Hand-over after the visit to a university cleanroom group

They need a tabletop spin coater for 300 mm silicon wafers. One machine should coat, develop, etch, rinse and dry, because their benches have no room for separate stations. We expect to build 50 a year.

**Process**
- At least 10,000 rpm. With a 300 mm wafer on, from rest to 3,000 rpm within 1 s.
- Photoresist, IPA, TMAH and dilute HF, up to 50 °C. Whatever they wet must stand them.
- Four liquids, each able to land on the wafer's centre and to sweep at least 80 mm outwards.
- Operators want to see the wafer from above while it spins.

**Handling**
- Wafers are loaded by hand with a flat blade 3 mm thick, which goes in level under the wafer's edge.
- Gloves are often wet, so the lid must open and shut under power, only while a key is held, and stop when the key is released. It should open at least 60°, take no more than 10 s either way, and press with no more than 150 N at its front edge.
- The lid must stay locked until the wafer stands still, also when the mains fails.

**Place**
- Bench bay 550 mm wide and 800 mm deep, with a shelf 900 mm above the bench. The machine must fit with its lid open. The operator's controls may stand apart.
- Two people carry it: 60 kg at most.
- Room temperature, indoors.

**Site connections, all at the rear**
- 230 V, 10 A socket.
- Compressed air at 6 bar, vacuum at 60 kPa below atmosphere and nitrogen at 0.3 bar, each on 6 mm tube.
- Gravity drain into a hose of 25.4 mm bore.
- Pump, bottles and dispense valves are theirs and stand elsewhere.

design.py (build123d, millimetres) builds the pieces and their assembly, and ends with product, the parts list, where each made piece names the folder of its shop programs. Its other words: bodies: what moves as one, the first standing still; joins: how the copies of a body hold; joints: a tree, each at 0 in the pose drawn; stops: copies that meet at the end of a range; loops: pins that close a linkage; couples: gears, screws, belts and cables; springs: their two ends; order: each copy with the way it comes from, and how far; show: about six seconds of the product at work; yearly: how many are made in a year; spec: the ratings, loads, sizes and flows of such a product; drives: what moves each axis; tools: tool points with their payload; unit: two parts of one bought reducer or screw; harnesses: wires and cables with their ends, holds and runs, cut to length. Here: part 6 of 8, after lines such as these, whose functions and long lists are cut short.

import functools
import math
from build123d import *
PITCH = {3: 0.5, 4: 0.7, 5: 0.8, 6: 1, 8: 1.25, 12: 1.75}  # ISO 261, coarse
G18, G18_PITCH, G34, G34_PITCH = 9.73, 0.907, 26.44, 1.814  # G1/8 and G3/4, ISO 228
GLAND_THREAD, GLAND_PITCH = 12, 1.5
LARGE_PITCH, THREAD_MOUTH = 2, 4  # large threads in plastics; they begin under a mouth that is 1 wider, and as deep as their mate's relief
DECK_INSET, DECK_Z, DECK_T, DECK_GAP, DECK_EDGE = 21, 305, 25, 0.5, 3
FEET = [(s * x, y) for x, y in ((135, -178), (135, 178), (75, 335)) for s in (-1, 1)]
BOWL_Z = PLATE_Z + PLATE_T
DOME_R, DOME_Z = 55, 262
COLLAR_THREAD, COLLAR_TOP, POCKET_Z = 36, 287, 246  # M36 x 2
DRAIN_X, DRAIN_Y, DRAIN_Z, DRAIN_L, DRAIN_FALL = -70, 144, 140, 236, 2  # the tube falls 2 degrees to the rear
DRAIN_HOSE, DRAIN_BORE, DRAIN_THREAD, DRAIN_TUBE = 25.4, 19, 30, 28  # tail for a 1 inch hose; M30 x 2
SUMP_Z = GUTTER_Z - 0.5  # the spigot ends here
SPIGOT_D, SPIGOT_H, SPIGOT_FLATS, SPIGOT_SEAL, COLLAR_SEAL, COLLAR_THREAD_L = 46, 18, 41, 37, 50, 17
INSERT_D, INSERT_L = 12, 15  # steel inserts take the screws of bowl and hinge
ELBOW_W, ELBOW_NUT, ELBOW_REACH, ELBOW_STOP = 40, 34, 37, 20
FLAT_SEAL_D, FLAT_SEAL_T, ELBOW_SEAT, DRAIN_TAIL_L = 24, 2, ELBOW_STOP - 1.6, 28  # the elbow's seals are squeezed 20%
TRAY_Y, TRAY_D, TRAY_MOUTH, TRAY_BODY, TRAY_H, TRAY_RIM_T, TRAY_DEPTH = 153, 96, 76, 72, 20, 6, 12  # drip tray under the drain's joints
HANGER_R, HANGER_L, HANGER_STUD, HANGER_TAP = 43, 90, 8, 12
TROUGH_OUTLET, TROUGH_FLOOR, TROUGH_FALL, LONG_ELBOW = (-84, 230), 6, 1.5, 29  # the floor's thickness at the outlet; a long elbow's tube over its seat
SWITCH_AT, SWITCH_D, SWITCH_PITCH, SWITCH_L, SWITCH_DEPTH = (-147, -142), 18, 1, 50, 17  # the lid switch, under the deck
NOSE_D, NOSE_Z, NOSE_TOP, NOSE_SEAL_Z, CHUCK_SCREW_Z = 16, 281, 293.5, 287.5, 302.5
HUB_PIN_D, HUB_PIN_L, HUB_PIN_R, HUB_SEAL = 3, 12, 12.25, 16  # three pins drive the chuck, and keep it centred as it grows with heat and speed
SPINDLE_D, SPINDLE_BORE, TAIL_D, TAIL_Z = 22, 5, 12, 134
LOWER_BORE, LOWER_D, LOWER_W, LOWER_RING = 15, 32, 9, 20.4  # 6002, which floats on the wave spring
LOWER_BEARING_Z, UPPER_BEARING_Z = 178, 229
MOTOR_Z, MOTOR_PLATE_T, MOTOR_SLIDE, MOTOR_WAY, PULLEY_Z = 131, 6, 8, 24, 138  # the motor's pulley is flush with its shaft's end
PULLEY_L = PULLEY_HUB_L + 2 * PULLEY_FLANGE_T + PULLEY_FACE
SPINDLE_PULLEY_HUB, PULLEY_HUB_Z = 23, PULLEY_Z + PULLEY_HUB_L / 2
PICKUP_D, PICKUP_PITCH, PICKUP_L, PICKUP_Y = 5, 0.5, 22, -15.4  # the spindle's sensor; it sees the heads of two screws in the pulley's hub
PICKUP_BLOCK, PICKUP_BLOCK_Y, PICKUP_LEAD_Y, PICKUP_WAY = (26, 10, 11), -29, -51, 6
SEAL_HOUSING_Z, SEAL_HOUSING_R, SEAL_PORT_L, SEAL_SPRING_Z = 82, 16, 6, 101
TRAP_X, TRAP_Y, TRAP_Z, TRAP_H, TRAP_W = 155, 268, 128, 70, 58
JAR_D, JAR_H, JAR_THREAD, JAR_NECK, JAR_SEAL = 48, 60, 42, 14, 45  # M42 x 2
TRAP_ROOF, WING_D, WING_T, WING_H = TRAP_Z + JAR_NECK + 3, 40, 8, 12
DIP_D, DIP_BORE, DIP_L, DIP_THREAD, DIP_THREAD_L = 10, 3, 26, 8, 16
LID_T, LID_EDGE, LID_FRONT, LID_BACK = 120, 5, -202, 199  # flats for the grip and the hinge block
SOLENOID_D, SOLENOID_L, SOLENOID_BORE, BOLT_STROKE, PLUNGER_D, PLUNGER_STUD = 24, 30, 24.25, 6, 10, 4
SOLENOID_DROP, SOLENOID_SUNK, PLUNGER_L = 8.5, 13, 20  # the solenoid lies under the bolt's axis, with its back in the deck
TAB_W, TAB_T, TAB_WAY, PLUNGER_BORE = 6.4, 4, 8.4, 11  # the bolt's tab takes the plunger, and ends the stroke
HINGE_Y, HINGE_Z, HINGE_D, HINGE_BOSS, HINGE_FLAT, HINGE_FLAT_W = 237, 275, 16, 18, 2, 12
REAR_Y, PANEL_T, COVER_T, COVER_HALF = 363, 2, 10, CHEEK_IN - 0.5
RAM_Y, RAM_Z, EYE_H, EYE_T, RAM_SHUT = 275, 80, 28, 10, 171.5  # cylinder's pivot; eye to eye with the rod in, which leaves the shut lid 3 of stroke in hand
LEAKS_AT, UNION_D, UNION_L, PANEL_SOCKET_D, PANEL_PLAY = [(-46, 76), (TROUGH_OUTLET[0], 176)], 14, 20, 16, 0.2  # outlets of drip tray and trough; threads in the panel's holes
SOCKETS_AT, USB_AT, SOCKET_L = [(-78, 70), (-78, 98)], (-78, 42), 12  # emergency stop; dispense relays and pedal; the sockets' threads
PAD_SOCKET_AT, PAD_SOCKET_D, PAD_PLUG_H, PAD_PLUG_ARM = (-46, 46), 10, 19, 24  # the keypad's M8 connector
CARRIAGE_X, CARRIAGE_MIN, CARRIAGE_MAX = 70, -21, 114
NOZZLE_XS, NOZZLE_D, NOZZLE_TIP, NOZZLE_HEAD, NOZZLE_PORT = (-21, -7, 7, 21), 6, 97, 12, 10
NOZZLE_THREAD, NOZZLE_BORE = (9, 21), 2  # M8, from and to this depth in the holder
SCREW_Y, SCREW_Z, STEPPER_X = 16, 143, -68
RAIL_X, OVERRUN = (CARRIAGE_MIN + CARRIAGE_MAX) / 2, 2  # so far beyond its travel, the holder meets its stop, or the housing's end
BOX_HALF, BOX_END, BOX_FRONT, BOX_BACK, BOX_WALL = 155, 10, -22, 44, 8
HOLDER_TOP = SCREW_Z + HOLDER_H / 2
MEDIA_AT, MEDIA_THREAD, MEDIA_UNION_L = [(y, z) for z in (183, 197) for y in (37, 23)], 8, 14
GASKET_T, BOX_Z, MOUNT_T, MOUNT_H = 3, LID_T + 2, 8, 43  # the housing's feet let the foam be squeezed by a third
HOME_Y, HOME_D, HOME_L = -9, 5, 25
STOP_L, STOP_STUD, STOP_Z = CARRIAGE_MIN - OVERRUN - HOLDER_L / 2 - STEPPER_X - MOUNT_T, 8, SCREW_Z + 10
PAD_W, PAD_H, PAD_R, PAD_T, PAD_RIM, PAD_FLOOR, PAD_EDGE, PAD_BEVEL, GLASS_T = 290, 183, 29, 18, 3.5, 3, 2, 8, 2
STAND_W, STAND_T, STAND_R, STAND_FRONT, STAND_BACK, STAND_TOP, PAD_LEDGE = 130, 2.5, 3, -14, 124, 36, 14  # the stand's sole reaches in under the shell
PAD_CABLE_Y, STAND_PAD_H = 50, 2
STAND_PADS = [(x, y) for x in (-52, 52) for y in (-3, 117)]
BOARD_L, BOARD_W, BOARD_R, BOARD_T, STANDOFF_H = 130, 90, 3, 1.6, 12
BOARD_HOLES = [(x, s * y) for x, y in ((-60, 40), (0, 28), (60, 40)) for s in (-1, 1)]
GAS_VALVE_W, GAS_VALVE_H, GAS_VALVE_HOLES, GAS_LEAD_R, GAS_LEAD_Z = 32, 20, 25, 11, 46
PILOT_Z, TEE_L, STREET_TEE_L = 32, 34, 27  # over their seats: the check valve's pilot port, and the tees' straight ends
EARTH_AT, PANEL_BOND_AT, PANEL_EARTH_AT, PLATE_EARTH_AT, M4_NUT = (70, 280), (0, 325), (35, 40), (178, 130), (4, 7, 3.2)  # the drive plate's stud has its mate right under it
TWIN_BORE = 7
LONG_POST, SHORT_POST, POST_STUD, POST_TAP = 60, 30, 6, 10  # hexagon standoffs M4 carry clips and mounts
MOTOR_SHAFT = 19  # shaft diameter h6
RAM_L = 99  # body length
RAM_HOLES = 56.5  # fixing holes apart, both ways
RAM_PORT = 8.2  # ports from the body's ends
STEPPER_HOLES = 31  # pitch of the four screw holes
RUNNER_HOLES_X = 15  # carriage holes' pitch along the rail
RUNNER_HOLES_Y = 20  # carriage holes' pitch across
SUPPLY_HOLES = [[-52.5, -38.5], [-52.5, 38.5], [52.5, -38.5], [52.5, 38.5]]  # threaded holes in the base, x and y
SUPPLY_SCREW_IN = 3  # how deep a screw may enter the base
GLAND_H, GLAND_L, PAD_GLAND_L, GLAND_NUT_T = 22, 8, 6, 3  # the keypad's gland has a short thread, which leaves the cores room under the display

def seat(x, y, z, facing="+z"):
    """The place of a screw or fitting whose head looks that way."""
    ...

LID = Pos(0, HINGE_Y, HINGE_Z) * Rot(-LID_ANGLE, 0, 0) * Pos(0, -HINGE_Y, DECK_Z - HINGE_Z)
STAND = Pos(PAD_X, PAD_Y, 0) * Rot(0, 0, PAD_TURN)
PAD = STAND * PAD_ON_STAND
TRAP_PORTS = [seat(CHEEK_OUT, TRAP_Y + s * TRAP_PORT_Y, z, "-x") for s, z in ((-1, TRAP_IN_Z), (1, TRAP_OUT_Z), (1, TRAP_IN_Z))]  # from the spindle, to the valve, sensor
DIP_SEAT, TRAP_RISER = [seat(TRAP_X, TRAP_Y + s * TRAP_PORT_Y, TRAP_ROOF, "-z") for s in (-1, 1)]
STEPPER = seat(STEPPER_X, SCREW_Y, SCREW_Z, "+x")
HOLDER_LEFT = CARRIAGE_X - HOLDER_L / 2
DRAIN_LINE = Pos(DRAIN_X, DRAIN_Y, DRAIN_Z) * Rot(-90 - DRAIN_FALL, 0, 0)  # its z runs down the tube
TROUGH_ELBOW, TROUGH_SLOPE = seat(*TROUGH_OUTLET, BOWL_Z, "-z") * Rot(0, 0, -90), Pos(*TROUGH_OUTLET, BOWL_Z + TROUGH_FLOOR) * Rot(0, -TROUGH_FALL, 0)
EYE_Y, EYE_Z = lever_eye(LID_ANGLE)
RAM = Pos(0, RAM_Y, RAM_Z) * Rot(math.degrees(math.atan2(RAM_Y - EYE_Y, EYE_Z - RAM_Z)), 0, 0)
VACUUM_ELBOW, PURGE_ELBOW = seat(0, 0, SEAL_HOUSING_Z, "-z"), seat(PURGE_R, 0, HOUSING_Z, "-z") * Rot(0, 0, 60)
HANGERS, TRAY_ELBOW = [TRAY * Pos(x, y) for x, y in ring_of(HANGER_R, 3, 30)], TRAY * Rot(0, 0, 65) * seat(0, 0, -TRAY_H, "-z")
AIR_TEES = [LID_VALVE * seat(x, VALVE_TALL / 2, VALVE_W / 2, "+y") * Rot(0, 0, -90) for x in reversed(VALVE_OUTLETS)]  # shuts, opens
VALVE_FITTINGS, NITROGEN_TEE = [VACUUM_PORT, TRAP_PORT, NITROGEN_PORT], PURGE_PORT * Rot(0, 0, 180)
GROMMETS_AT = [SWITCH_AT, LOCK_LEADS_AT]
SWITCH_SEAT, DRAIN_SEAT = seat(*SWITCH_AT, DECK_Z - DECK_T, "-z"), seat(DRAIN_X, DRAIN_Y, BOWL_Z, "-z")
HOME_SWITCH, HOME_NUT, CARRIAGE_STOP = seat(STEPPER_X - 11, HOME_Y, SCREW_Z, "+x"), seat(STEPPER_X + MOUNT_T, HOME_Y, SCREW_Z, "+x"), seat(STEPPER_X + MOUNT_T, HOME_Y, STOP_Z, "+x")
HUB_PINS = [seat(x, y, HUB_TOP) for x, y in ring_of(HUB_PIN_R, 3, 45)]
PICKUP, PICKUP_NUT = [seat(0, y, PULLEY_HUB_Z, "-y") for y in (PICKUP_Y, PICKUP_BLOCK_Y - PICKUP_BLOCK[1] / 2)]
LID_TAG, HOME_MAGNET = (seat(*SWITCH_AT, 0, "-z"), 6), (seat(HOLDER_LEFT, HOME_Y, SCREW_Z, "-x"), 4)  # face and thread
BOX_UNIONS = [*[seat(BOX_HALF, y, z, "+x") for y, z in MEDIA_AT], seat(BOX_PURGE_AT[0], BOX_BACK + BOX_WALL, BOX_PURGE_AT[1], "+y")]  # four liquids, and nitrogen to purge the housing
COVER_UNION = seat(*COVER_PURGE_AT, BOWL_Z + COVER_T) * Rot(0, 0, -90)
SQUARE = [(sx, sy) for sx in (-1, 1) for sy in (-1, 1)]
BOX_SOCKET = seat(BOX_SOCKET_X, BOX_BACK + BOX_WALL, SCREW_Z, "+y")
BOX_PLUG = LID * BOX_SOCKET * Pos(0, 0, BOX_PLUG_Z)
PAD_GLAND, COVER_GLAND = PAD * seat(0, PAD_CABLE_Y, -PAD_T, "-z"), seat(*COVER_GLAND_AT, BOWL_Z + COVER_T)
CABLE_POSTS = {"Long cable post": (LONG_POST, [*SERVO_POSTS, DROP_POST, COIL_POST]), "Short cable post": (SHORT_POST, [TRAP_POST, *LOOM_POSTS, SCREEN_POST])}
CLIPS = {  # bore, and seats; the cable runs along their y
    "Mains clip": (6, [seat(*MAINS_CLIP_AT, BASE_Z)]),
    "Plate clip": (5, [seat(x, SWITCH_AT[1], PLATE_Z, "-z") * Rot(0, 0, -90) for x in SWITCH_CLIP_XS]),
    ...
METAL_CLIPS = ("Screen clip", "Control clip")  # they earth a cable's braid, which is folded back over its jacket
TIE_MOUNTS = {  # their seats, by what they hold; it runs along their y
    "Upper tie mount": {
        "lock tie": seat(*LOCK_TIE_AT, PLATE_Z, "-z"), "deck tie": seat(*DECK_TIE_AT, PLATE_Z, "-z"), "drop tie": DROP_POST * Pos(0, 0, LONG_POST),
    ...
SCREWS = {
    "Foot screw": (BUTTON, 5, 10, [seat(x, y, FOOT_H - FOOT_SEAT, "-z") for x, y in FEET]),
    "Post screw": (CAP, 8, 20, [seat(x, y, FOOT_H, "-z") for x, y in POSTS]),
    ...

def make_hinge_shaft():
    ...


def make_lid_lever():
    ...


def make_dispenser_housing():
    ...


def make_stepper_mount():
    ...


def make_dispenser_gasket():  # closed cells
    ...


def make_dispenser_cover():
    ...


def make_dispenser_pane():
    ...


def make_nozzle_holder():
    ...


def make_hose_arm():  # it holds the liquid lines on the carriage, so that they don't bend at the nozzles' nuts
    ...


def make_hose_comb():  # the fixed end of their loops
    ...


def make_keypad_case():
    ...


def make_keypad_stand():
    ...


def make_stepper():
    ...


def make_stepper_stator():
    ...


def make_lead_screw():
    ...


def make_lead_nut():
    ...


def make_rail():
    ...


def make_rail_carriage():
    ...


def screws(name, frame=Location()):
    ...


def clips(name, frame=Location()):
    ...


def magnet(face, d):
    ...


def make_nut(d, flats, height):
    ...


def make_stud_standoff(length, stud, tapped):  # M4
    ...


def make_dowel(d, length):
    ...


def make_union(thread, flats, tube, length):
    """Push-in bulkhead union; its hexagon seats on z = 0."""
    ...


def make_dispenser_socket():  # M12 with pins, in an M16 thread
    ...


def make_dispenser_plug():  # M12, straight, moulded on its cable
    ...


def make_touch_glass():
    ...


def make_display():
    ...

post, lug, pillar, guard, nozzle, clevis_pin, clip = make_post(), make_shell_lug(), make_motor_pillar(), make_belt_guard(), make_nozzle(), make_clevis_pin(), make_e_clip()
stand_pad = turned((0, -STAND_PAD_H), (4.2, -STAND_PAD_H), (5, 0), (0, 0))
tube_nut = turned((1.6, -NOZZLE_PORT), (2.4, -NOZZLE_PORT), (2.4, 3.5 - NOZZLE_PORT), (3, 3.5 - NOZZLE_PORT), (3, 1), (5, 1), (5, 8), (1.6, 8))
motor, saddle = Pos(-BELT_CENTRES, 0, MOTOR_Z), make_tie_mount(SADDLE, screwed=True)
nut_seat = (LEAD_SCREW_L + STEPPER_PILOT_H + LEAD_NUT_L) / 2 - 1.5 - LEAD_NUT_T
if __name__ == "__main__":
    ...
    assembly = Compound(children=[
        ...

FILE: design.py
        LID * seat(0, HINGE_Y, HINGE_Z - DECK_Z, "+x") * make_hinge_shaft(),  # Hinge shaft-1
        *screws("Hinge set screw", LID),  # Hinge set screw
        LID * make_lid_lever(),  # Lid lever-1
        *screws("Lever screw", LID),  # Lever screw
        *clips("Lid clip", LID),  # Lid clip
        *clips("Purge clip", LID),  # Purge clip
        LID * TIE_MOUNTS["Lid tie mount"]["lid tie"] * saddle,  # Lid tie mount-1
        *screws("Lid clip screw", LID),  # Lid clip screw

        LID * make_dispenser_housing(),  # Dispenser housing-1
        LID * Pos(0, 0, (BOX_Z - LID_T - GASKET_T) / 2) * make_dispenser_gasket(),  # Dispenser gasket-1
        LID * make_stepper_mount(),  # Stepper mount-1
        *screws("Mount screw", LID),  # Mount screw
        LID * HOME_SWITCH * make_dowel(HOME_D, HOME_L),  # Home switch-1
        LID * HOME_NUT * make_nut(HOME_D, 8, 2.5),  # Home switch nut-1
        LID * magnet(*HOME_MAGNET),  # Home magnet-1
        LID * CARRIAGE_STOP * seat(0, 0, STOP_L, "-z") * make_stud_standoff(STOP_L, STOP_STUD, STOP_L - 3),  # Carriage stop-1
        *screws("Dispenser screw", LID),  # Dispenser screw
        LID * make_dispenser_cover(),  # Dispenser cover-1
        *screws("Dispenser cover screw", LID),  # Dispenser cover screw
        LID * make_dispenser_pane(),  # Dispenser pane-1
        *screws("Pane screw", LID),  # Pane screw
        LID * seat(RAIL_X, BOX_BACK, SCREW_Z, "-y") * make_rail(),  # Rail-1
        *screws("Rail screw", LID),  # Rail screw
        LID * seat(CARRIAGE_X, BOX_BACK, SCREW_Z, "-y") * make_rail_carriage(),  # Rail carriage-1
        LID * STEPPER * make_stepper(),  # Stepper-1
        LID * STEPPER * make_stepper_stator(),  # Stepper stator-1
        LID * STEPPER * make_lead_screw(),  # Lead screw-1
        *screws("Stepper screw", LID),  # Stepper screw
        LID * seat(HOLDER_LEFT + nut_seat, SCREW_Y, SCREW_Z, "-x") * make_lead_nut(),  # Lead nut-1
        *screws("Lead nut screw", LID),  # Lead nut screw
        LID * make_nozzle_holder(),  # Nozzle holder-1
        *screws("Holder screw", LID),  # Holder screw
        *[LID * Pos(CARRIAGE_X + x, 0, HOLDER_TOP) * nozzle for x in NOZZLE_XS],  # Nozzle
        *[LID * Pos(CARRIAGE_X + x, 0, HOLDER_TOP + NOZZLE_HEAD) * tube_nut for x in NOZZLE_XS],  # Tube nut
        *[LID * place * make_union(MEDIA_THREAD, 10, 3, MEDIA_UNION_L) for place in BOX_UNIONS],  # Media union
        LID * make_hose_arm(),  # Hose arm-1
        *screws("Arm screw", LID),  # Arm screw
        LID * make_hose_comb(),  # Hose comb-1
        *screws("Comb screw", LID),  # Comb screw
        LID * BOX_SOCKET * make_dispenser_socket(),  # Dispenser socket-1
        BOX_PLUG * make_dispenser_plug(),  # Dispenser plug-1

        PAD * make_keypad_case(),  # Keypad case-1
        PAD * make_touch_glass(),  # Touch glass-1
        PAD * make_display(),  # Display-1
        STAND * make_keypad_stand(),  # Keypad stand-1
        *screws("Stand screw", PAD),  # Stand screw
        *[PAD * place * seat(0, 0, -PAD_FLOOR - STAND_T, "-z") * make_nut(*M4_NUT) for place in SCREWS["Stand screw"][3]],  # Stand nut
        *[STAND * Pos(x, y, STAND_PAD_H) * stand_pad for x, y in STAND_PADS],  # Stand pad
        PAD * Pos(0, PAD_CABLE_Y, PAD_FLOOR - PAD_T) * make_nut(GLAND_THREAD, 15, GLAND_NUT_T),  # Gland nut-1
    ])


# ======== Product ========


def point(frame, x=0, y=0, z=0):
    return [round(v, 3) for v in (frame * Pos(x, y, z)).position]


def way(frame, x=0, y=0, z=0):
    return [round(v, 6) for v in (frame * Pos(x, y, z)).position - frame.position]


def thread(male, d, pitch, start, end):
    """Ends are points, or heights on the z axis."""
    start, end = ([0, 0, p] if isinstance(p, (int, float)) else list(p) for p in (start, end))
    return {"male": male, "d": d, "pitch": pitch, "from": start, "to": end}


def port(place, d, pitch, depth):
    """The inside thread under a fitting's seat."""
    return thread(False, d, pitch, point(place), point(place, z=-depth))


def bought(name, material, finish, grams, *threads, **more):
    return {"bought": name, "material": material, "finish": finish, "grams": grams, **({"threads": list(threads)} if threads else {}), **more}


PTFE_WHITE, PP_NATURAL, BLUE = "#fafafa plastic", "#f6f2de plastic", "#0070a6 plastic"
ALU = ("aluminium 6061-T6", "aluminium")
MADE = {  # material, finish, planned threads
    "Outer shell": ("PP", BLUE), "Shell lug": ("PP", BLUE), "Shell ear": ("PP", BLUE), "Inner shell": ("PP", PP_NATURAL),
    "Base plate": ("aluminium 5052-H32", "aluminium"), "Drive plate": ALU, "Post": ALU,
    "Left cheek": ("PP", PP_NATURAL), "Right cheek": ("PP", PP_NATURAL),
    "Rear cover": ("PP", PP_NATURAL, port(COVER_GLAND, GLAND_THREAD, GLAND_PITCH, COVER_T), port(COVER_UNION, MEDIA_THREAD, PITCH[MEDIA_THREAD], COVER_T)),
    "Drip trough": ("PP", PP_NATURAL, port(TROUGH_ELBOW, G18, G18_PITCH, TROUGH_FLOOR)),
    "Rear panel": ("stainless steel 304", "stainless steel"), "Drive bracket": ("aluminium 5052-H32", "aluminium"), "Control board": ("FR4", "green plastic"),
    "Bowl": ("PTFE", PTFE_WHITE, thread(False, COLLAR_THREAD, LARGE_PITCH, DOME_Z, POCKET_Z), port(DRAIN_SEAT, DRAIN_THREAD, LARGE_PITCH, SUMP_Z - BOWL_Z),
             port(SWITCH_SEAT, SWITCH_D, SWITCH_PITCH, SWITCH_DEPTH + 2)),
    "Splash collar": ("PTFE", PTFE_WHITE, thread(True, COLLAR_THREAD, LARGE_PITCH, 0, -COLLAR_THREAD_L)),
    "Drain spigot": ("PTFE", PTFE_WHITE, thread(True, DRAIN_THREAD, LARGE_PITCH, 0, SUMP_Z - BOWL_Z),
                     thread(True, G34, G34_PITCH, DRAIN_Z + ELBOW_STOP - BOWL_Z, DRAIN_Z + ELBOW_REACH + 5 - BOWL_Z)),
    "Drain tube": ("PP", PP_NATURAL, thread(True, G34, G34_PITCH, 0, ELBOW_REACH - ELBOW_STOP + 5)),
    "Drip tray": ("PP", PP_NATURAL, thread(False, G18, G18_PITCH, -TRAY_H, -TRAY_DEPTH)),
    "Lock housing": ("PP", "#f0eff0 plastic"), "Lock bolt": ("stainless steel 17-4PH", "stainless steel", port(seat(0, -SOLENOID_DROP, 0, "-z"), 3, PITCH[3], TAB_T)),
    "Trap head": ("PP", PP_NATURAL, port(seat(TRAP_X, TRAP_Y, TRAP_Z, "-z"), JAR_THREAD, LARGE_PITCH, TRAP_ROOF - TRAP_Z), *[port(place, G18, G18_PITCH, 8) for place in TRAP_PORTS],
                  port(DIP_SEAT, DIP_THREAD, PITCH[DIP_THREAD], DIP_THREAD_L + 3)),
    "Dip tube": ("PP", PP_NATURAL, thread(True, DIP_THREAD, PITCH[DIP_THREAD], 0, -DIP_THREAD_L)), "Trap jar": ("PMP", "clear", thread(True, JAR_THREAD, LARGE_PITCH, 0, JAR_NECK)),
    "Chuck": ("PP", PTFE_WHITE), "Chuck hub": ("stainless steel 17-4PH", "stainless steel"),
    "Spindle": ("stainless steel 316L", "stainless steel", thread(True, LOWER_BORE, 1, PULLEY_Z + PULLEY_L, LOWER_BEARING_Z + 1), thread(False, 6, 1, NOSE_TOP, NOSE_TOP - 14)),
    "Spindle housing": (*ALU, port(PURGE_ELBOW, 5, PITCH[5], 6)), "Bearing cap": ("stainless steel 316L", "stainless steel"), "Bearing spacer": ("stainless steel 303", "stainless steel"),
    "Motor pillar": ALU, "Motor plate": ALU, "Belt tensioner": ALU, "Belt guard": ("aluminium 5052-H32", "aluminium"),
    "Seal housing": ("PVDF", PTFE_WHITE, port(VACUUM_ELBOW, G18, G18_PITCH, SEAL_PORT_L)),
    "Seal socket": ("graphite", "black plastic"),  # seal carbon, impregnated with resin
    "Seal spring": ("stainless steel 304", "stainless steel"),
    "Lid": ("PP", PP_NATURAL), "Lid liner": ("PTFE", "#f7f5e8 plastic"), "Window": ("PMP", "clear"), "Window ring": ("PP", PP_NATURAL),
    "Grip": ("PP", PP_NATURAL), "Catch": ("stainless steel 316", "stainless steel"),
    "Hinge block": ("PP", PP_NATURAL), "Hinge shaft": ("stainless steel 316", "stainless steel"),
    "Lid lever": ALU, "Cylinder eye": ALU, "Cylinder foot": ALU, "Clevis pin": ("stainless steel 17-4PH", "stainless steel"),
    "Dispenser housing": ("PP", PP_NATURAL, port(BOX_SOCKET, PANEL_SOCKET_D, GLAND_PITCH, BOX_WALL)), "Hose arm": ("PP", PP_NATURAL), "Hose comb": ("PP", PP_NATURAL),
    "Dispenser cover": ("PP", PP_NATURAL), "Dispenser pane": ("PMP", "clear"), "Dispenser gasket": ("foam", "white rubber"),
    "Stepper mount": (*ALU, port(HOME_NUT, HOME_D, PITCH[HOME_D], MOUNT_T), port(CARRIAGE_STOP, 4, PITCH[4], MOUNT_T)),
    "Nozzle holder": ("PP", PP_NATURAL, *[thread(False, 8, 1.25, (CARRIAGE_X + x, 0, HOLDER_TOP - NOZZLE_THREAD[0]), (CARRIAGE_X + x, 0, HOLDER_TOP - NOZZLE_THREAD[1] - 2)) for x in NOZZLE_XS]),
    "Nozzle": ("PTFE", PTFE_WHITE, thread(True, 8, 1.25, 0, -NOZZLE_THREAD[1]), port(Pos(0, 0, NOZZLE_HEAD), 6, 1, NOZZLE_PORT - 2)),
    "Keypad case": ("ABS", BLUE), "Keypad stand": ("stainless steel 304", "stainless steel"),
    "Pickup block": (*ALU, port(PICKUP_NUT, PICKUP_D, PICKUP_PITCH, PICKUP_BLOCK[1])),
}
MOTOR = "AC servo motor 80 flange, 0.75 kW, 2.39 N m, 3000 rpm, 6000 at most, high inertia, 1.56 kg cm2, M12 sockets"
SERVO = "servo drive 0.75 kW, 230 V, 4.4 A, 50 x 168 x 170, with a brake chopper, a two-channel safe stop 1 and a standstill output"
CYLINDER, EYE = "compact air cylinder 63 x 50, inside thread M10", "rod end M10, male, right-hand, bore 10, 14 kN"
LEAD, RAIL = "sealed lead screw stepper motor 17 x 40, Tr8 x 8, 200 long, with a dry-running plastic nut", "stainless profile rail and carriage, miniature 12, tapped from below, 180 long, 2.84 kN"
SPOOL, SUPPLY = "pneumatic solenoid valve 5/3, G1/8, 24 V DC, exhausting middle", "enclosed power supply 230 V to 24 V 108 W, 4.5 A, 129 x 97 x 30, M3 x 3 in the base"
FAN, FOOT = "axial fan with brushless motor, 80 x 80 x 25, 24 V 2.4 W, 64 m3/h", "rubber foot 25 x 12, screw hole M5, 14 kg"
SOLENOID = "tubular pull solenoid 24 V, 24 W at 15% duty, with a thermal cut-out, 24 x 30, 8 N at its stroke of 6, stud M3, with a spring of 3.5 N that pushes the plunger out"
LID_SWITCH = "coded transponder safety switch M18 x 1, plastic barrel, 24 V, two self-tested outputs of 0.2 A, on within 10 and off beyond 15"
SPINDLE_SENSOR = "inductive sensor M5 x 0.5, 22 long, range 1.5, 5 kHz, 24 V 0.2 A, PNP, normally open"
TOUCH, STOP = "capacitive touch display module 9 inch with controller, 24 V 6 W", "emergency stop station 68 x 68, latching mushroom 40, normally closed, 24 V 3 A, with a gland"
UNION, LEAK_UNION = "push-in bulkhead union, 6 mm tube, M14 x 1", "PVDF bulkhead union, bored through for 6 mm tube, which its outer nut grips, M14 x 1"
SOCKET, M12_SOCKET = "panel socket M12 with leads, 12 pins, 30 V 1.5 A, M16 x 1.5", "panel socket M12 with leads, 4 pins, 60 V 4 A, M16 x 1.5"
USB, M8_SOCKET = "USB-C panel socket with a USB 2.0 lead, 5 V, M16 x 1", "panel socket M8 with leads, 4 pins, 30 V 3 A, M10 x 0.75"
STAINLESS = {"material": "stainless steel 316", "finish": "stainless steel"}
BOUGHT = {
    "Wafer": bought("silicon wafer 300 x 0.775", "silicon", "chrome", 128, prop=True),
    "Foot": bought(FOOT, "rubber", "black rubber", 5.23), "Foot washer": bought(FOOT, "zinc steel", "zinc steel", 0.8),
    "Drain elbow": bought("PFA elbow with two swivel nuts G3/4, flat sealing", "PFA", "white plastic", 130,
                          thread(False, G34, G34_PITCH, ELBOW_REACH, ELBOW_SEAT), port(Rot(-90 - DRAIN_FALL, 0, 0) * Pos(0, 0, ELBOW_REACH), G34, G34_PITCH, ELBOW_REACH - ELBOW_SEAT)),
    "Elbow seal": bought("flat seal 24 x 19 x 2, for a G3/4 swivel nut", "rubber FFKM", "black rubber", 0.6),
    "Drain circlip": bought("shaft circlip DIN 471 28 x 1.5, groove 26.6 x 1.6", "stainless spring steel 301", "stainless steel", 2.7, flexible=True),
    "Lid switch": bought(LID_SWITCH, "PBT", "black plastic", 30, thread(True, SWITCH_D, SWITCH_PITCH, 0, SWITCH_L)),
    "Lid switch nut": bought(LID_SWITCH, "PBT", "black plastic", 1.4, thread(False, SWITCH_D, SWITCH_PITCH, 0, 4)),
    "Spindle sensor": bought(SPINDLE_SENSOR, "stainless steel 303", "stainless steel", 3, thread(True, PICKUP_D, PICKUP_PITCH, 0, PICKUP_L)),
    "Spindle sensor nut": bought(SPINDLE_SENSOR, "stainless steel 303", "stainless steel", 0.5, thread(False, PICKUP_D, PICKUP_PITCH, 0, 2.5)),
    "Cylinder switch": bought("reed switch that clips into a cylinder's T-groove, normally closed, 24 V 0.5 A", "PA6", "black plastic", 2),
    "Hub pin": {"bought": f"ISO2338 {HUB_PIN_D}x{HUB_PIN_L}", **STAINLESS},
    "Lock solenoid": bought(SOLENOID, "steel and copper", "zinc steel", 75), "Lock plunger": bought(SOLENOID, "stainless steel 430", "stainless steel", 12, thread(True, 3, PITCH[3], 0, PLUNGER_STUD)),
    "Bolt sensor": bought("inductive sensor, smooth barrel 4 x 25, range 1.5, 24 V 0.2 A, PNP, normally open", "stainless steel 303", "stainless steel", 2),
    "Chuck screw": bought("vented socket screw M6 x 16, A4, bore 2.5, with locking patch", "stainless steel 316", "stainless steel", 6, thread(True, 6, 1, 0, -16)),
    **{name: bought(f"large washer ISO 7093 M{d}, A4", "stainless steel 316", "stainless steel", grams) for name, d, grams in (("Shell washer", 5, 1.2), ("Chuck washer", 6, 2.8))},
    "Seal seat ring": bought("seat ring for a face seal, 10 x 3 x 3, lapped", "ceramic SiC", "dark grey plastic", 0.7),
    **{f"{place} bearing {ring} ring": {"bought": f"BEARING {size}"} for place, size in (("Upper", 6003), ("Lower", 6002)) for ring in ("inner", "outer")},
    "Wave spring": bought("wave spring washer for a bearing of 32 outside, 31.6 x 26.4 x 0.4, 50 N", "spring steel", "bright steel", 0.744, flexible=True),
    "Spindle lock nut": bought("precision lock nut M15 x 1, 25 x 8, radial screws", "alloy steel 42CrMo4", "blackened steel", 19, thread(False, 15, 1, 0, 8)),
    "Servo motor": bought(MOTOR, "aluminium and steel", "black paint", 1950), "Servo motor shaft": bought(MOTOR, "steel C45", "steel", 350),
    "Motor pulley": bought("timing pulley HTD 5M, 40 teeth, 15 mm belt, no flanges, bored 19, keyway", "steel C45", "blackened steel", 480, thread(False, 5, 0.8, (-20, 0, 4), (-MOTOR_SHAFT / 2, 0, 4))),
    "Spindle pulley": bought("timing pulley HTD 5M, 20 teeth, 15 mm belt, bored 12, hub tapped M4 and twice M3", "aluminium 6061", "aluminium", 38, thread(False, 4, 0.7, (-11.5, 0, 4), (-6, 0, 4)),
                             *[port(Pos(0, 0, -PULLEY_Z) * place, 3, PITCH[3], (SPINDLE_PULLEY_HUB - TAIL_D) / 2) for place in SCREWS["Flag screw"][3]]),
    "Timing belt": bought("timing belt round-tooth 5 mm, 15 wide, endless, 450 long, 90 teeth", "rubber", "black rubber", 22.9, flexible=True),
    "Purge elbow": bought("push-in elbow M5 for 6 mm tube, compact", "brass", "nickel", 8, thread(True, 5, 0.8, 0, -4.5)),
    **dict.fromkeys(("Vacuum elbow", "Tray elbow"), bought("PVDF push-in elbow G1/8 for 6 mm tube", "PVDF", "white plastic", 6, thread(True, G18, G18_PITCH, 0, -4.5))),
    **dict.fromkeys(("Trap fitting", "Trough elbow"), bought("long PVDF push-in elbow G1/8 for 6 mm tube", "PVDF", "white plastic", 9, thread(True, G18, G18_PITCH, 0, -4.5))),
    "Tray hanger": bought("hexagon standoff M4 x 90, with a stud of 8", "stainless steel 303", "stainless steel", 30,
                          thread(True, 4, PITCH[4], HANGER_L, HANGER_L + HANGER_STUD), thread(False, 4, PITCH[4], 0, HANGER_TAP)),
    **{name: bought(f"piloted check valve with a vent button and an orifice of {orifice} that throttles both ways, G1/8, both ports for 4 mm tube", "brass", "nickel", 32,
                    thread(True, G18, G18_PITCH, 0, -4.5)) for name, orifice in (("Throttle", 0.3), ("Closing throttle", 0.6))},
    "Closing regulator": bought("pressure regulator elbow with free return flow, G1/8 for 4 mm tube, set to 2 bar", "brass", "nickel", 32, thread(True, G18, G18_PITCH, 0, -4.5)),
    "Pilot elbow": bought("push-in elbow G1/8 for 4 mm tube", "brass", "nickel", 15, thread(True, G18, G18_PITCH, 0, -4.5)),
    "Air elbow": bought("push-in elbow G1/8 for 6 mm tube", "brass", "nickel", 16, thread(True, G18, G18_PITCH, 0, -4.5)),
    "Air tee": bought("street tee G1/8 with a swivelling push-in branch for 4 mm tube", "brass", "nickel", 21, thread(True, G18, G18_PITCH, 0, -4.5), port(Pos(0, 0, STREET_TEE_L), G18, G18_PITCH, 6)),
    "Nitrogen tee": bought("swivelling push-in run tee G1/8 for 6 mm tube, branch for 3 mm with an orifice of 0.4", "brass", "nickel", 21, thread(True, G18, G18_PITCH, 0, -4.5)),
    "Silencer": bought("sintered exhaust silencer G1/8", "sintered bronze", "brass", 7, thread(True, G18, G18_PITCH, 0, -5)),
    **{name: bought("threaded insert M8 in M12, 15 long", "stainless steel 303", "stainless steel", 6, thread(True, INSERT_D, PITCH[INSERT_D], 0, INSERT_L),
                    thread(False, 8, PITCH[8], 0, INSERT_L)) for name in ("Bowl insert", "Lid insert")},
    "Brake resistor": bought("aluminium-housed wirewound resistor 50 ohm 100 W, 65 x 47 x 24, with two PTFE leads at one end", "aluminium", "gold", 115),
    "Wiring duct": bought("self-adhesive slotted wiring duct with cover, 25 x 25, 200 long", "PVC", "grey plastic", 27),
    "Cross duct": bought("self-adhesive slotted wiring duct with cover, 25 x 25, 85 long", "PVC", "grey plastic", 12),
    **{name: bought(f"nylon P-clip {bore} mm, 10 wide, M4, black", "pa6", "black plastic", 0.6, flexible=True) for name, (bore, _) in CLIPS.items() if name not in (*METAL_CLIPS, "Motor clip")},
    "Motor clip": bought(f"nylon twin cable clip 2 x {TWIN_BORE} mm, 10 wide, M4, black", "pa6", "black plastic", 1.2, flexible=True),
    **{name: bought(f"bare aluminium P-clip {CLIPS[name][0]} mm for cable screens, 10 wide, M4", "aluminium 5052-H32", "aluminium", 1.5) for name in METAL_CLIPS},

    **dict.fromkeys(("Upper tie mount", "Lower tie mount", "Cheek tie mount", "Lid tie mount"), bought("saddle mount for cable ties to 4.8 wide, 16 x 10 x 7, M4", "pa66", "white plastic", 0.6)),
    "Adhesive tie mount": bought("self-adhesive mount for cable ties, 12.5 x 12.5", "pa66", "white plastic", 0.5),
    **{name: bought(f"hexagon standoff M4 x {length}, with a stud of {POST_STUD}", "stainless steel 303", "stainless steel", grams,
                    thread(True, 4, PITCH[4], length, length + POST_STUD), thread(False, 4, PITCH[4], 0, POST_TAP))
       for name, length, grams in (("Long cable post", LONG_POST, 20), ("Short cable post", SHORT_POST, 10))},
    "Grommet": bought("push-in rubber grommet for a 10 mm hole, 10 x 6, 10 mm panel", "rubber", "black rubber", 1.2, flexible=True),
    "Dispenser socket": bought("panel socket M12 with PTFE leads, 8 pins, male, 30 V 2 A, M16 x 1.5", "stainless steel 316", "stainless steel", 16, thread(True, 16, 1.5, 0, -SOCKET_L), thread(True, 12, 1, 3, 12)),
    "Dispenser plug": bought("straight cable plug M12, 8 pins, female, screened, 30 V 2 A", "pa66", "black plastic", 14, thread(False, 12, 1, 0, 8)),
    "USB socket": bought(USB, "PA6", "black plastic", 9, thread(True, 16, 1, 0, -12)), "USB socket nut": bought(USB, "PA6", "black plastic", 1, thread(False, 16, 1, 0, 3)),
    "Home switch": bought("reed switch M5, 24 V 0.25 A, plastic barrel", "PA6", "black plastic", 2, thread(True, HOME_D, PITCH[HOME_D], 0, HOME_L)),
    **{name: bought(f"{kind}, sealed in the head of a PP screw M{d} x {2 * d}", material, PP_NATURAL, grams, thread(True, d, PITCH[d], 0, -2 * d))
       for name, kind, material, (_, d), grams in (("Lid tag", "coded passive transponder", "PP", LID_TAG, 0.9), ("Home magnet", "switching magnet", "neodymium in PP", HOME_MAGNET, 0.4))},
    "Carriage stop": bought("hexagon standoff M4 x 8, with a stud of 8", "stainless steel 303", "stainless steel", 3, thread(True, 4, PITCH[4], STOP_L, STOP_L + STOP_STUD)),
    "Motor washer": {"bought": "ISO7089 M5"}, "Hinge washer": {"bought": "ISO7089 M8", **STAINLESS},
    "Stand pad": {"bought": "FOOT 10x2"}, "Stand nut": {"bought": "ISO4032 M4", **STAINLESS},
    "Cable gland": bought("cable gland M12 x 1.5, thread 6 long, for cable of 3 to 6.5", "PA6", "light grey plastic", 4, thread(True, GLAND_THREAD, GLAND_PITCH, 0, -PAD_GLAND_L)),
    "Gland nut": bought("lock nut for a cable gland M12 x 1.5", "brass", "nickel", 2, thread(False, GLAND_THREAD, GLAND_PITCH, 0, GLAND_NUT_T)),
    "Keypad socket": bought(M8_SOCKET, "brass", "nickel", 6.3, thread(True, PAD_SOCKET_D, 0.75, 0, -12), thread(False, 8, 1, 3, -4)),
    "Keypad socket nut": bought(M8_SOCKET, "brass", "nickel", 1, thread(False, PAD_SOCKET_D, 0.75, 0, 2.5)),
    "Keypad plug": bought("angled cable plug M8, 4 pins, screened, 30 V 3 A", "pa66", "black plastic", 6, thread(True, 8, 1, 0, 6.5)),
    "Stop plug": bought("angled cable plug M12, 4 pins, 60 V 4 A", "pa66", "black plastic", 14, thread(True, 12, 1, 0, 7.5)),
    "Stop station": bought(STOP, "pc", "yellow plastic", 150), "Stop button": bought(STOP, "pa66", "red plastic", 45),
    "Valve fitting": bought("push-in fitting G1/8 for 6 mm tube", "brass", "nickel", 14, thread(True, G18, G18_PITCH, 0, -6)),
    "Vacuum sensor": bought("vacuum sensor G1/8, -1 to 0 bar, 24 V, two-wire, 4 to 20 mA", "stainless steel", "stainless steel", 25, thread(True, G18, G18_PITCH, 0, -6)),
    **{name: bought(f"direct-acting solenoid valve {ways}, G1/8, vacuum to 3 bar, 24 V 4 W", "stainless steel", "stainless steel", 170,
                    *[thread(False, G18, G18_PITCH, (s * GAS_VALVE_W / 2, 0, GAS_VALVE_H / 2), (s * 8, 0, GAS_VALVE_H / 2)) for s in (-1, 1)])
       for name, ways in (("Vacuum valve", "3/2, normally open"), ("Nitrogen valve", "2/2, normally closed, orifice 1.2"))},  # a wafer stays held if the mains fails
    "Lid valve": bought(SPOOL, "aluminium", "aluminium", 78, *[thread(False, G18, G18_PITCH, (x, s * 13.5, 9), (x, s * 5.5, 9)) for x, s in ((-9.5, 1), (9.5, 1), (0, -1), (-16, -1), (16, -1))]),
    "Lid valve pilots": bought(SPOOL, "pa6", "black plastic", 12), "Lid valve coils": bought(SPOOL, "pa6 over copper", "black plastic", 110),
    "Servo drive sink": bought(SERVO, "aluminium", "aluminium", 520), "Servo drive": bought(SERVO, "pc-abs v0", "dark grey plastic", 780),
    "Screen clamp": bought(SERVO, "zinc steel", "zinc steel", 10),
    "Power supply": bought(SUPPLY, "aluminium", "aluminium", 340, *[thread(False, 3, 0.5, (x, y, 0), (x, y, SUPPLY_SCREW_IN)) for x, y in SUPPLY_HOLES]),
    "Supply terminal cover": bought(SUPPLY, "pc", "clear", 2),
    "Mains rail": bought("top-hat rail 35 x 7.5, 84 long", "zinc steel", "zinc steel", 30),
    "Contactor": bought("rail contactor 230 V 9 A, 45 wide, coil 24 V DC 3 W", "PA6-GF30 V0", "light grey plastic", 129.6),
    "Rail terminal": bought("feed-through rail terminal with three push-in clamps, 5.2 wide, 2.5 mm2, 24 A", "PA6-GF30 V0", "light grey plastic", 9),
    "Earth terminal": bought("earth rail terminal with three push-in clamps, 5.2 wide, 2.5 mm2", "PA6-GF30 V0", "green and yellow plastic", 11),
    "End stop": bought("end stop clip for a 35 mm rail", "PA6-GF30 V0", "light grey plastic", 5),
    "Earth nut": bought("hexagon nut M4 with a toothed face", "zinc steel", "zinc steel", 0.8, thread(False, 4, PITCH[4], 0, M4_NUT[2])),
    "Servo drive nut": {"bought": "ISO4032 M4"}, "Cover gland": {"bought": "GLAND M12", "finish": "light grey plastic"},
    "Standoff": bought("hexagon standoff M3 x 12, tapped through", "brass", "nickel", 2, thread(False, 3, 0.5, 0, STANDOFF_H)),
    "Hinge bush": bought("flanged plain bush 16 x 18 x 17, flange 24, plastic", "filled pa6 with solid lubricant", "dark grey plastic", 1.6),
    "Fan frame": bought(FAN, "pbt, glass-filled", "black plastic", 43.5), "Fan rotor": bought(FAN, "pbt, glass-filled, on a steel ring magnet", "dark grey plastic", 30),
    "Fan leads": bought(FAN, "copper wire in pvc", "red and black plastic", 0.18),
    "Mains inlet": bought("IEC C14 inlet with two-pole switch, fuse and filter, 250 V 10 A, snap-in", "PA6 V0", "black plastic", 45),
    "Gas union": bought(UNION, "brass", "nickel", 24, thread(True, UNION_D, 1, 0, -UNION_L)), "Gas union nut": bought(UNION, "brass", "nickel", 3, thread(False, UNION_D, 1, 0, 4)),
    "Leak union": bought(LEAK_UNION, "PVDF", "white plastic", 6, thread(True, UNION_D, 1, 0, -UNION_L)),
    "Leak union nut": bought(LEAK_UNION, "PVDF", "white plastic", 1, thread(False, UNION_D, 1, 0, 4)),
    **{name: bought(kind, "brass", "nickel", 18, thread(True, 16, 1.5, 0, -SOCKET_L), thread(False, 12, 1, 12, 4)) for name, kind in (("Signal socket", SOCKET), ("Stop socket", M12_SOCKET))},
    **{name: bought(kind, "brass", "nickel", 3, thread(False, 16, 1.5, 0, 3)) for name, kind in (("Signal socket nut", SOCKET), ("Stop socket nut", M12_SOCKET))},
    "Lid cylinder": bought(CYLINDER, "aluminium", "aluminium", 927,
                           *[thread(False, 8, 1.25, *[(sx * RAM_HOLES / 2, sy * RAM_HOLES / 2, z) for z in (0, 16)]) for sx, sy in SQUARE],
                           *[thread(False, G18, G18_PITCH, (0, -37.75, z), (0, -30.25, z)) for z in (RAM_PORT, RAM_L - RAM_PORT)]),
    "Piston rod": bought(CYLINDER, "stainless steel", "stainless steel", 137.1, thread(False, 10, 1.5, 107, 91)),
    "Rod end": bought(EYE, "zinc steel", "zinc steel", 37.1, thread(True, 10, 1.5, -48, -19)), "Rod end ball": bought(EYE, "bearing steel", "chrome", 16.9),
    "Rail": bought(RAIL, "stainless steel 440C", "ground steel", 117, *[thread(False, 3, 0.5, (x, 0, 0), (x, 0, 6)) for x in range(-75, 76, 25)]),
    "Rail carriage": bought(RAIL, "stainless steel 440C", "ground steel", 34, *[thread(False, 3, 0.5, *[(sx * RUNNER_HOLES_X / 2, sy * RUNNER_HOLES_Y / 2, z) for z in (13, 9.5)]) for sx, sy in SQUARE]),
    "Stepper": bought(LEAD, "die-cast aluminium", "aluminium", 54, *[thread(False, 3, 0.5, *[(sx * STEPPER_HOLES / 2, sy * STEPPER_HOLES / 2, z) for z in (0, -4.5)]) for sx, sy in SQUARE]),
    "Stepper stator": bought(LEAD, "laminated steel", "black paint", 220),
    "Lead screw": bought(LEAD, "stainless steel 304", "rolled steel", 67, thread(True, 8, 2, 3, 200)), "Lead nut": bought(LEAD, "POM", "white plastic", 2.4, thread(False, 8, 2, 93.5, 108.5)),
    "Tube nut": bought("flangeless tube nut M6 with ferrule, 3 mm tube", "ETFE", "red plastic", 1, thread(True, 6, 1, 0, 3.5 - NOZZLE_PORT)),
    **dict.fromkeys(("Media union", "Purge union"), bought("PFA bulkhead union M8, 3 mm tube", "PFA", "white plastic", 2, thread(True, MEDIA_THREAD, PITCH[MEDIA_THREAD], 0, -MEDIA_UNION_L))),
    "Touch glass": bought(TOUCH, "glass", "black plastic", 140), "Display": bought(TOUCH, "glass and electronics", "#a9d3f2 plastic", 330),
    "Pin clip": {"bought": "DIN6799 8"},
    "Lid seal": bought("hollow O-ring 360 x 5, wall 0.5", "rubber EPDM", "black rubber", 9), "Window O-ring": bought("hollow O-ring 310 x 3, wall 0.5", "rubber EPDM", "black rubber", 4.5),
    "Deck seal": bought("hollow sealing cord 4, wall 0.5, 1350 long", "rubber EPDM", "white rubber", 9), "Lock seal": bought("round sealing cord 1.5, 125 long", "rubber EPDM", "black rubber", 0.3),
    "Motor nut": {"bought": "ISO4032 M5"}, "Fan nut": {"bought": "ISO4032 M4"}, "Rod nut": {"bought": "ISO4035 M10"},
    "Home switch nut": {"bought": "ISO4035 M5", **STAINLESS},
    **{name: {"bought": f"ORING {size}", "material": f"rubber {grade}", "finish": "black rubber"} for name, size, grade in (  # FKM bears neither developer nor resist, and only seals nitrogen
        ("Collar O-ring", "50x2", "FFKM"), ("Drain O-ring", "37x2", "FFKM"), ("Nose O-ring", "12.5x2", "FFKM"), ("Socket O-ring", "5x1.5", "FFKM"),
        ("Hub O-ring", "16x1.5", "FFKM"), ("Bolt O-ring", "4x1", "FFKM"), ("Jar O-ring", "45x2", "FFKM"), ("Liner O-ring", "345x4", "EPDM"), ("Housing O-ring", "56x2.5", "FKM"))},
    **{name: {"bought": f"{standard} M{d}x{length}", **STAINLESS} for name, (standard, d, length, _) in SCREWS.items()},
}
for name in ("Lock housing screw", "Grip screw"):
    BOUGHT[name].update(material="PVDF", finish="white plastic")  # their heads lie where chemicals drip
BOUGHT["Flag screw"].update(material="zinc steel", finish="zinc steel")  # the sensor has its full range on plain steel
COUNTS = {
    "Foot": len(FEET), "Foot washer": len(FEET), "Post": 4, "Shell lug": 4, "Motor pillar": 4, "Motor nut": 4, "Trap fitting": 2,
    "Inner shell": 2, "Valve fitting": len(VALVE_FITTINGS), "Standoff": len(BOARD_HOLES), "Fan nut": 4, "Gas union": 3, "Gas union nut": 3,
    "Servo drive nut": 2, "Nozzle": 4, "Tube nut": 4, "Media union": 5, "Silencer": 2, "Bowl insert": 4, "Motor washer": 4, "Hinge washer": 4,
    "Stand pad": 4, "Lid insert": 8, "Belt guard": 2, "Tray hanger": len(HANGERS), "Elbow seal": 2, "Grommet": len(GROMMETS_AT),
    "Leak union": len(LEAKS_AT), "Leak union nut": len(LEAKS_AT), "Stand nut": 4, "Hub pin": len(HUB_PINS), "Air tee": len(AIR_TEES),
    **{name: len(places) for name, (_, places) in (CABLE_POSTS | CLIPS).items()}, **{name: len(places) for name, places in TIE_MOUNTS.items()},
    **{name: len(screw[3]) for name, screw in SCREWS.items()},
}


def copies(*names):
    """All copies of these pieces; a copy or a group stands for itself."""
    return [c for n in names for c in ([n] if n[-1].isdigit() or n[0] == "@" else [f"{n}-{k + 1}" for k in range(COUNTS.get(n, 1))])]


def put(names, side=None, travel=40, **more):
    return {"put": copies(*names.split(", ")), **({"from": side, "travel": travel} if side else {}), **more}


def along(*moves):
    """Straight moves from a piece's place outward, each a way and a length."""
    return [[round(v * length, 3) for v in side] for side, length in moves]


def group(name, *steps):
    return {"group": name, "steps": list(steps)}


ABOVE, BELOW, RIGHT, LEFT, BEHIND, FRONT = [0, 0, 1], [0, 0, -1], [1, 0, 0], [-1, 0, 0], [0, 1, 0], [0, -1, 0]
LID_ABOVE, LID_BELOW, LID_BEHIND, LID_AHEAD, PAD_FACE = way(LID, z=1), way(LID, z=-1), way(LID, y=1), way(LID, y=-1), way(PAD, z=1)
DOWN_DRAIN = way(DRAIN_LINE, z=1)
ORDER = [
    group("rotor",
          put("Spindle"), put("Seal seat ring", BELOW), put("Upper bearing inner ring, Upper bearing outer ring", BELOW, 125), put("Bearing spacer", BELOW, 115),
          put("Lower bearing inner ring, Lower bearing outer ring", BELOW, 70), put("Spindle lock nut", BELOW, 60)),
    group("spindle",
          put("Spindle housing"), put("Wave spring", ABOVE, 70), put("@rotor", ABOVE, 125),
          put("Bearing cap", ABOVE, 65), put("Bearing cap screw", ABOVE),
          put("Housing O-ring", ABOVE, 80), put("Nose O-ring", ABOVE), put("Spindle pulley", BELOW, 50), put("Spindle pulley screw", LEFT),
          put("Flag screw-1", FRONT), put("Flag screw-2", BEHIND)),
    group("motor",
          put("Motor plate"), put("Servo motor, Servo motor shaft", BELOW), put("Motor screw", BELOW, 120), put("Motor washer", ABOVE), put("Motor nut", ABOVE),
          put("Motor pulley", ABOVE), put("Motor pulley screw", LEFT), put("Belt tensioner", BELOW), put("Tensioner screw", BELOW), put("Jack screw", path=along((RIGHT, 25), (BELOW, 110))),
          put("Pickup block", ABOVE), put("Pickup block screw", ABOVE), put("Spindle sensor", FRONT), put("Spindle sensor nut", FRONT)),
    group("socket", put("Seal socket"), put("Socket O-ring", BELOW)),
    group("rotary seal", put("Seal housing"), put("Seal spring", ABOVE, 50), put("@socket", ABOVE), put("Socket screw", RIGHT), put("Vacuum elbow", BELOW)),
    group("bowl",
          put("Bowl"), put("Bowl insert", BELOW), put("Collar O-ring", ABOVE, 50), put("Splash collar", ABOVE, 65), put("Drain O-ring", BELOW), put("Drain spigot", BELOW),
          put("Lid switch", BELOW, 90), put("Lid switch nut", BELOW, 90), put("Deck seal", in_place="wound")),
    group("elbow", put("Drain elbow"), put("Elbow seal-1", ABOVE), put("Elbow seal-2", DOWN_DRAIN), put("Drain tube", DOWN_DRAIN), put("Drain circlip-1", DOWN_DRAIN, 45)),
    group("tray", put("Drip tray"), put("Tray elbow", BELOW)),
    group("process unit",
          put("Drive plate"), put("Grommet", ABOVE), put("Drip trough", ABOVE), put("Trough screw", ABOVE), put("Trough elbow", BELOW),
          put("Plate earth stud", ABOVE), put("Earth nut-10", BELOW),
          put("Motor pillar", BELOW), put("Pillar screw", ABOVE), put("@spindle", BELOW, 100), put("Housing screw", BELOW, 90),
          put("@bowl", ABOVE, 90), put("Bowl screw", BELOW), put("Timing belt", path=along((RIGHT, 55), (BELOW, 45))), put("Purge elbow", BELOW, 60),
          put("@motor", BELOW, 50), put("Motor plate screw", BELOW, 120),  # its pulley has no flanges, and rises into the belt
          put("Belt guard", BELOW, 180), put("Guard screw-1", RIGHT), put("Guard screw-2, Guard screw-3", BEHIND), put("Guard screw-4", LEFT), put("Guard screw-5, Guard screw-6", FRONT),
          put("@rotary seal", BELOW), put("Seal housing screw", BELOW, 60), put("Vacuum valve, Nitrogen valve", BELOW), put("Lid valve, Lid valve pilots, Lid valve coils", BELOW),
          put("Valve screw", BELOW, 60), put("Valve fitting-1, Valve fitting-3, Air tee", BEHIND, 15), put("Closing regulator, Pilot elbow", BEHIND, 15),
          put("Valve fitting-2, Nitrogen tee, Air elbow", FRONT, 15), put("Silencer", FRONT, 15),
          put("Long cable post-1, Long cable post-2, Long cable post-3, Long cable post-4, Short cable post-1", BELOW), put("Upper tie mount", BELOW, 180), put("Upper tie screw", BELOW, 180),
          put("@elbow", BELOW), put("Tray hanger", BELOW), put("@tray", BELOW), put("Tray screw", BELOW),
          put("Motor clip, Plate clip", BELOW), put("Motor clip screw, Plate clip screw", BELOW)),
    group("trap", put("Trap head"), put("Dip tube", BELOW)),
    group("jar", put("Trap jar"), put("Jar O-ring", ABOVE)),
    group("servo", put("Drive bracket"), put("Servo drive sink, Servo drive, Screen clamp", RIGHT), put("Servo drive screw", RIGHT, 180), put("Servo drive nut", LEFT)),
    put("Base plate"), put("Foot, Foot washer", BELOW), put("Foot screw", BELOW), put("Post", ABOVE), put("Post screw", BELOW),
    put("Mains rail", ABOVE), put("Mains rail screw", ABOVE),
    *[put(device, RIGHT, 90) for device in ("End stop-1", "Contactor-1", "Rail terminal-1", "Rail terminal-2", "Earth terminal-1", "End stop-2")],
    put("Earth stud-1, Earth stud-3, Earth stud-4", BELOW), put("Earth nut-1, Earth nut-6, Earth nut-8", ABOVE),
    put("@servo", ABOVE), put("Bracket screw", ABOVE, 60), put("Power supply, Supply terminal cover", ABOVE), put("Supply screw", BELOW),
    put("Standoff", ABOVE), put("Standoff screw", BELOW), put("Control board", ABOVE), put("Board screw", ABOVE),
    put("Long cable post-5, Short cable post-2, Short cable post-3, Short cable post-4", ABOVE), put("Lower tie mount", ABOVE), put("Lower tie screw", ABOVE), put("Adhesive tie mount-3", BEHIND),
    put("Brake resistor, Wiring duct, Cross duct", ABOVE), put("Resistor screw", ABOVE), put("Mains clip, Control clip", ABOVE),  # now the base is wired
    put("Mains clip screw, Control clip screw, Earth nut-2, Earth nut-7, Earth nut-9", ABOVE), put("Earth nut-3", ABOVE),
    group("cylinder",
          put("Lid cylinder, Piston rod"), put("Cylinder eye", way(RAM, z=-1)), put("Cylinder eye screw", way(RAM, z=-1)), put("Throttle", RIGHT),
          put("Adhesive tie mount-2", way(RAM, y=-1)), put("Rod nut", way(RAM, z=1)), put("Rod end, Rod end ball", way(RAM, z=1))),
    put("Cylinder foot", ABOVE), put("Cylinder foot screw", BELOW), put("@cylinder", way(RAM, z=1)), put("Clevis pin-1", RIGHT, 45), put("Pin clip-1", ABOVE, 9),
    put("Cylinder switch", way(RAM, y=-1)), put("@process unit", ABOVE, 240), put("Earth nut-11", BELOW), put("Closing throttle", RIGHT),
    put("Plate screw-1, Plate screw-2", path=along((ABOVE, 30), (RIGHT, 60))), put("Plate screw-3, Plate screw-4", path=along((ABOVE, 30), (LEFT, 60))),
    put("Rear cover", path=along((ABOVE, 20), (BEHIND, EYE_Y - RAM_Y), (ABOVE, 80))), put("Rear cover screw, Cover gland, Purge union", ABOVE, 100),
    group("right cheek", put("Right cheek"), put("Hinge bush-1, Cheek tie mount", LEFT), put("Cheek clip screw-3", LEFT),
          put("@trap", RIGHT), put("Trap screw, Vacuum sensor", LEFT), put("Trap fitting", LEFT)), put("@right cheek", BEHIND, 160),
    group("left cheek", put("Left cheek"), put("Hinge bush-2", RIGHT)), put("@left cheek", BEHIND, 160),
    put("Cheek foot screw", BELOW), put("Cheek side screw-1, Cheek side screw-2", LEFT), put("Cheek side screw-3, Cheek side screw-4", RIGHT), put("@jar", BELOW, 30),
    group("rear panel",
          put("Rear panel"), put("Fan frame, Fan rotor, Fan leads", FRONT), put("Fan screw", BEHIND), put("Mains inlet", BEHIND),
          put("Fan nut-1, Fan nut-2", path=along((FRONT, 8), (LEFT, 20))), put("Fan nut-3, Fan nut-4", path=along((FRONT, 8), (RIGHT, 20))),
          put("Earth stud-2", BEHIND), put("Earth nut-4, Adhesive tie mount-1", FRONT), put("Earth nut-5", FRONT),
          put("Gas union, Leak union, Stop socket, Signal socket, USB socket, Keypad socket", BEHIND),
          put("Gas union nut, Leak union nut, Stop socket nut, Signal socket nut, USB socket nut, Keypad socket nut", FRONT)),
    put("Loom clip, Cheek clip", BEHIND, 100), put("Screen clip", ABOVE, 20),  # the rear housing is wired from behind, with the panel held before it
    put("Screen clip screw", ABOVE, 20), put("Cheek clip screw-1", RIGHT, 20), put("Cheek clip screw-2", LEFT, 20),
    put("@rear panel", DOWN_DRAIN, 80), put("Rear panel screw", BEHIND), put("Drain circlip-2", DOWN_DRAIN),  # all is plugged and tried while the sides are still open
    put("Inner shell-2", LEFT, 220), put("Inner shell screw-1, Inner shell screw-2, Inner shell screw-3, Inner shell screw-4", LEFT),
    put("Inner shell-1", RIGHT, 220), put("Inner shell screw-5, Inner shell screw-6, Inner shell screw-7, Inner shell screw-8", RIGHT),
    group("shell", put("Outer shell"), put("Shell lug", BELOW), put("Shell ear-1, Shell ear-2", BEHIND)), put("@shell", ABOVE, 310),
    *[put(f"{piece}-{k}", side) for k, side in ((1, LEFT), (2, RIGHT)) for piece in ("Shell washer", "Shell screw")],
    group("bolt", put("Lock solenoid, Lock plunger"), put("Lock bolt", FRONT), put("Bolt O-ring", FRONT)),
    group("lock", put("Lock housing"), put("@bolt", BEHIND, 45), put("Bolt sensor", BELOW, 55), put("Bolt sensor screw, Lock seal", BEHIND)),
    put("@lock", FRONT), put("Lock housing screw", FRONT, 65),
    group("stepper", put("Stepper mount"), put("Home switch", LEFT), put("Home switch nut", RIGHT), put("Carriage stop", RIGHT),
          put("Stepper, Stepper stator, Lead screw", LEFT, 210), put("Stepper screw", RIGHT)),
    group("slide",
          put("Rail, Rail carriage"), put("Nozzle holder", LID_AHEAD), put("Holder screw", LID_AHEAD, 50), put("Lead nut, Home magnet", LEFT), put("Lead nut screw", LEFT),
          put("@stepper", LEFT, 110)),
    group("dispenser",
          put("Dispenser housing"), put("@slide", LID_ABOVE, 100), put("Rail screw, Mount screw", LID_BEHIND), put("Hose comb", LID_AHEAD), put("Comb screw", LID_AHEAD),
          put("Nozzle", LID_ABOVE, 120), put("Hose arm", LID_ABOVE, 60), put("Arm screw", LID_ABOVE, 60), put("Tube nut", LID_ABOVE, 60),
          put("Media union-1, Media union-2, Media union-3, Media union-4", RIGHT), put("Media union-5, Dispenser socket", LID_BEHIND),
          put("Dispenser pane", LID_AHEAD), put("Pane screw", LID_AHEAD), put("Dispenser cover", LID_ABOVE), put("Dispenser cover screw", LID_ABOVE)),
    group("grip", put("Grip"), put("Catch", LID_BEHIND, 55)),
    group("liner", put("Lid liner"), put("Liner O-ring", LID_BELOW)),
    group("lid",
          put("Lid"), put("Lid tag", LID_BELOW), put("Lid seal", LID_BELOW),
          put("@grip", LID_AHEAD), put("Grip screw", LID_AHEAD, 70), put("Lid insert", LID_BEHIND),
          put("@liner", LID_ABOVE, 135), put("Window O-ring", LID_ABOVE), put("Window", LID_ABOVE), put("Window ring", LID_ABOVE), put("Window screw", LID_ABOVE),
          put("Hinge block", LID_BEHIND), put("Hinge washer", LID_BEHIND), put("Hinge screw", LID_BEHIND, 60), put("Lid lever", LID_BEHIND), put("Lever screw", LID_BEHIND, 60),
          put("Dispenser gasket", LID_ABOVE), put("@dispenser", LID_ABOVE), put("Dispenser screw-1, Dispenser screw-2", LID_ABOVE, 110),
          put("Dispenser screw-3, Dispenser screw-4", path=along((LID_ABOVE, 25), (RIGHT, 60)))),
    group("hub", put("Chuck hub"), put("Hub pin, Hub O-ring", ABOVE)), group("chuck", put("Chuck"), put("@hub", BELOW)),  # the two are balanced as one
    put("@chuck", ABOVE, 60), put("Chuck washer", ABOVE), put("Chuck screw", ABOVE),
    put("@lid", ABOVE, 120), put("Hinge shaft", RIGHT, 245), put("Hinge set screw", LID_BEHIND, 15), put("Clevis pin-2", RIGHT, 45), put("Pin clip-2", ABOVE, 14),
    put("Lid clip-1, Lid clip-2, Lid tie mount", LID_ABOVE), put("Lid clip-3, Purge clip, Dispenser plug", LID_BEHIND, 20),
    put("Lid clip screw-1, Lid clip screw-2, Lid clip screw-5", LID_ABOVE), put("Lid clip screw-3, Lid clip screw-4", LID_BEHIND, 20),
    put("Wafer", path=along((ABOVE, 10), (FRONT, 450))),
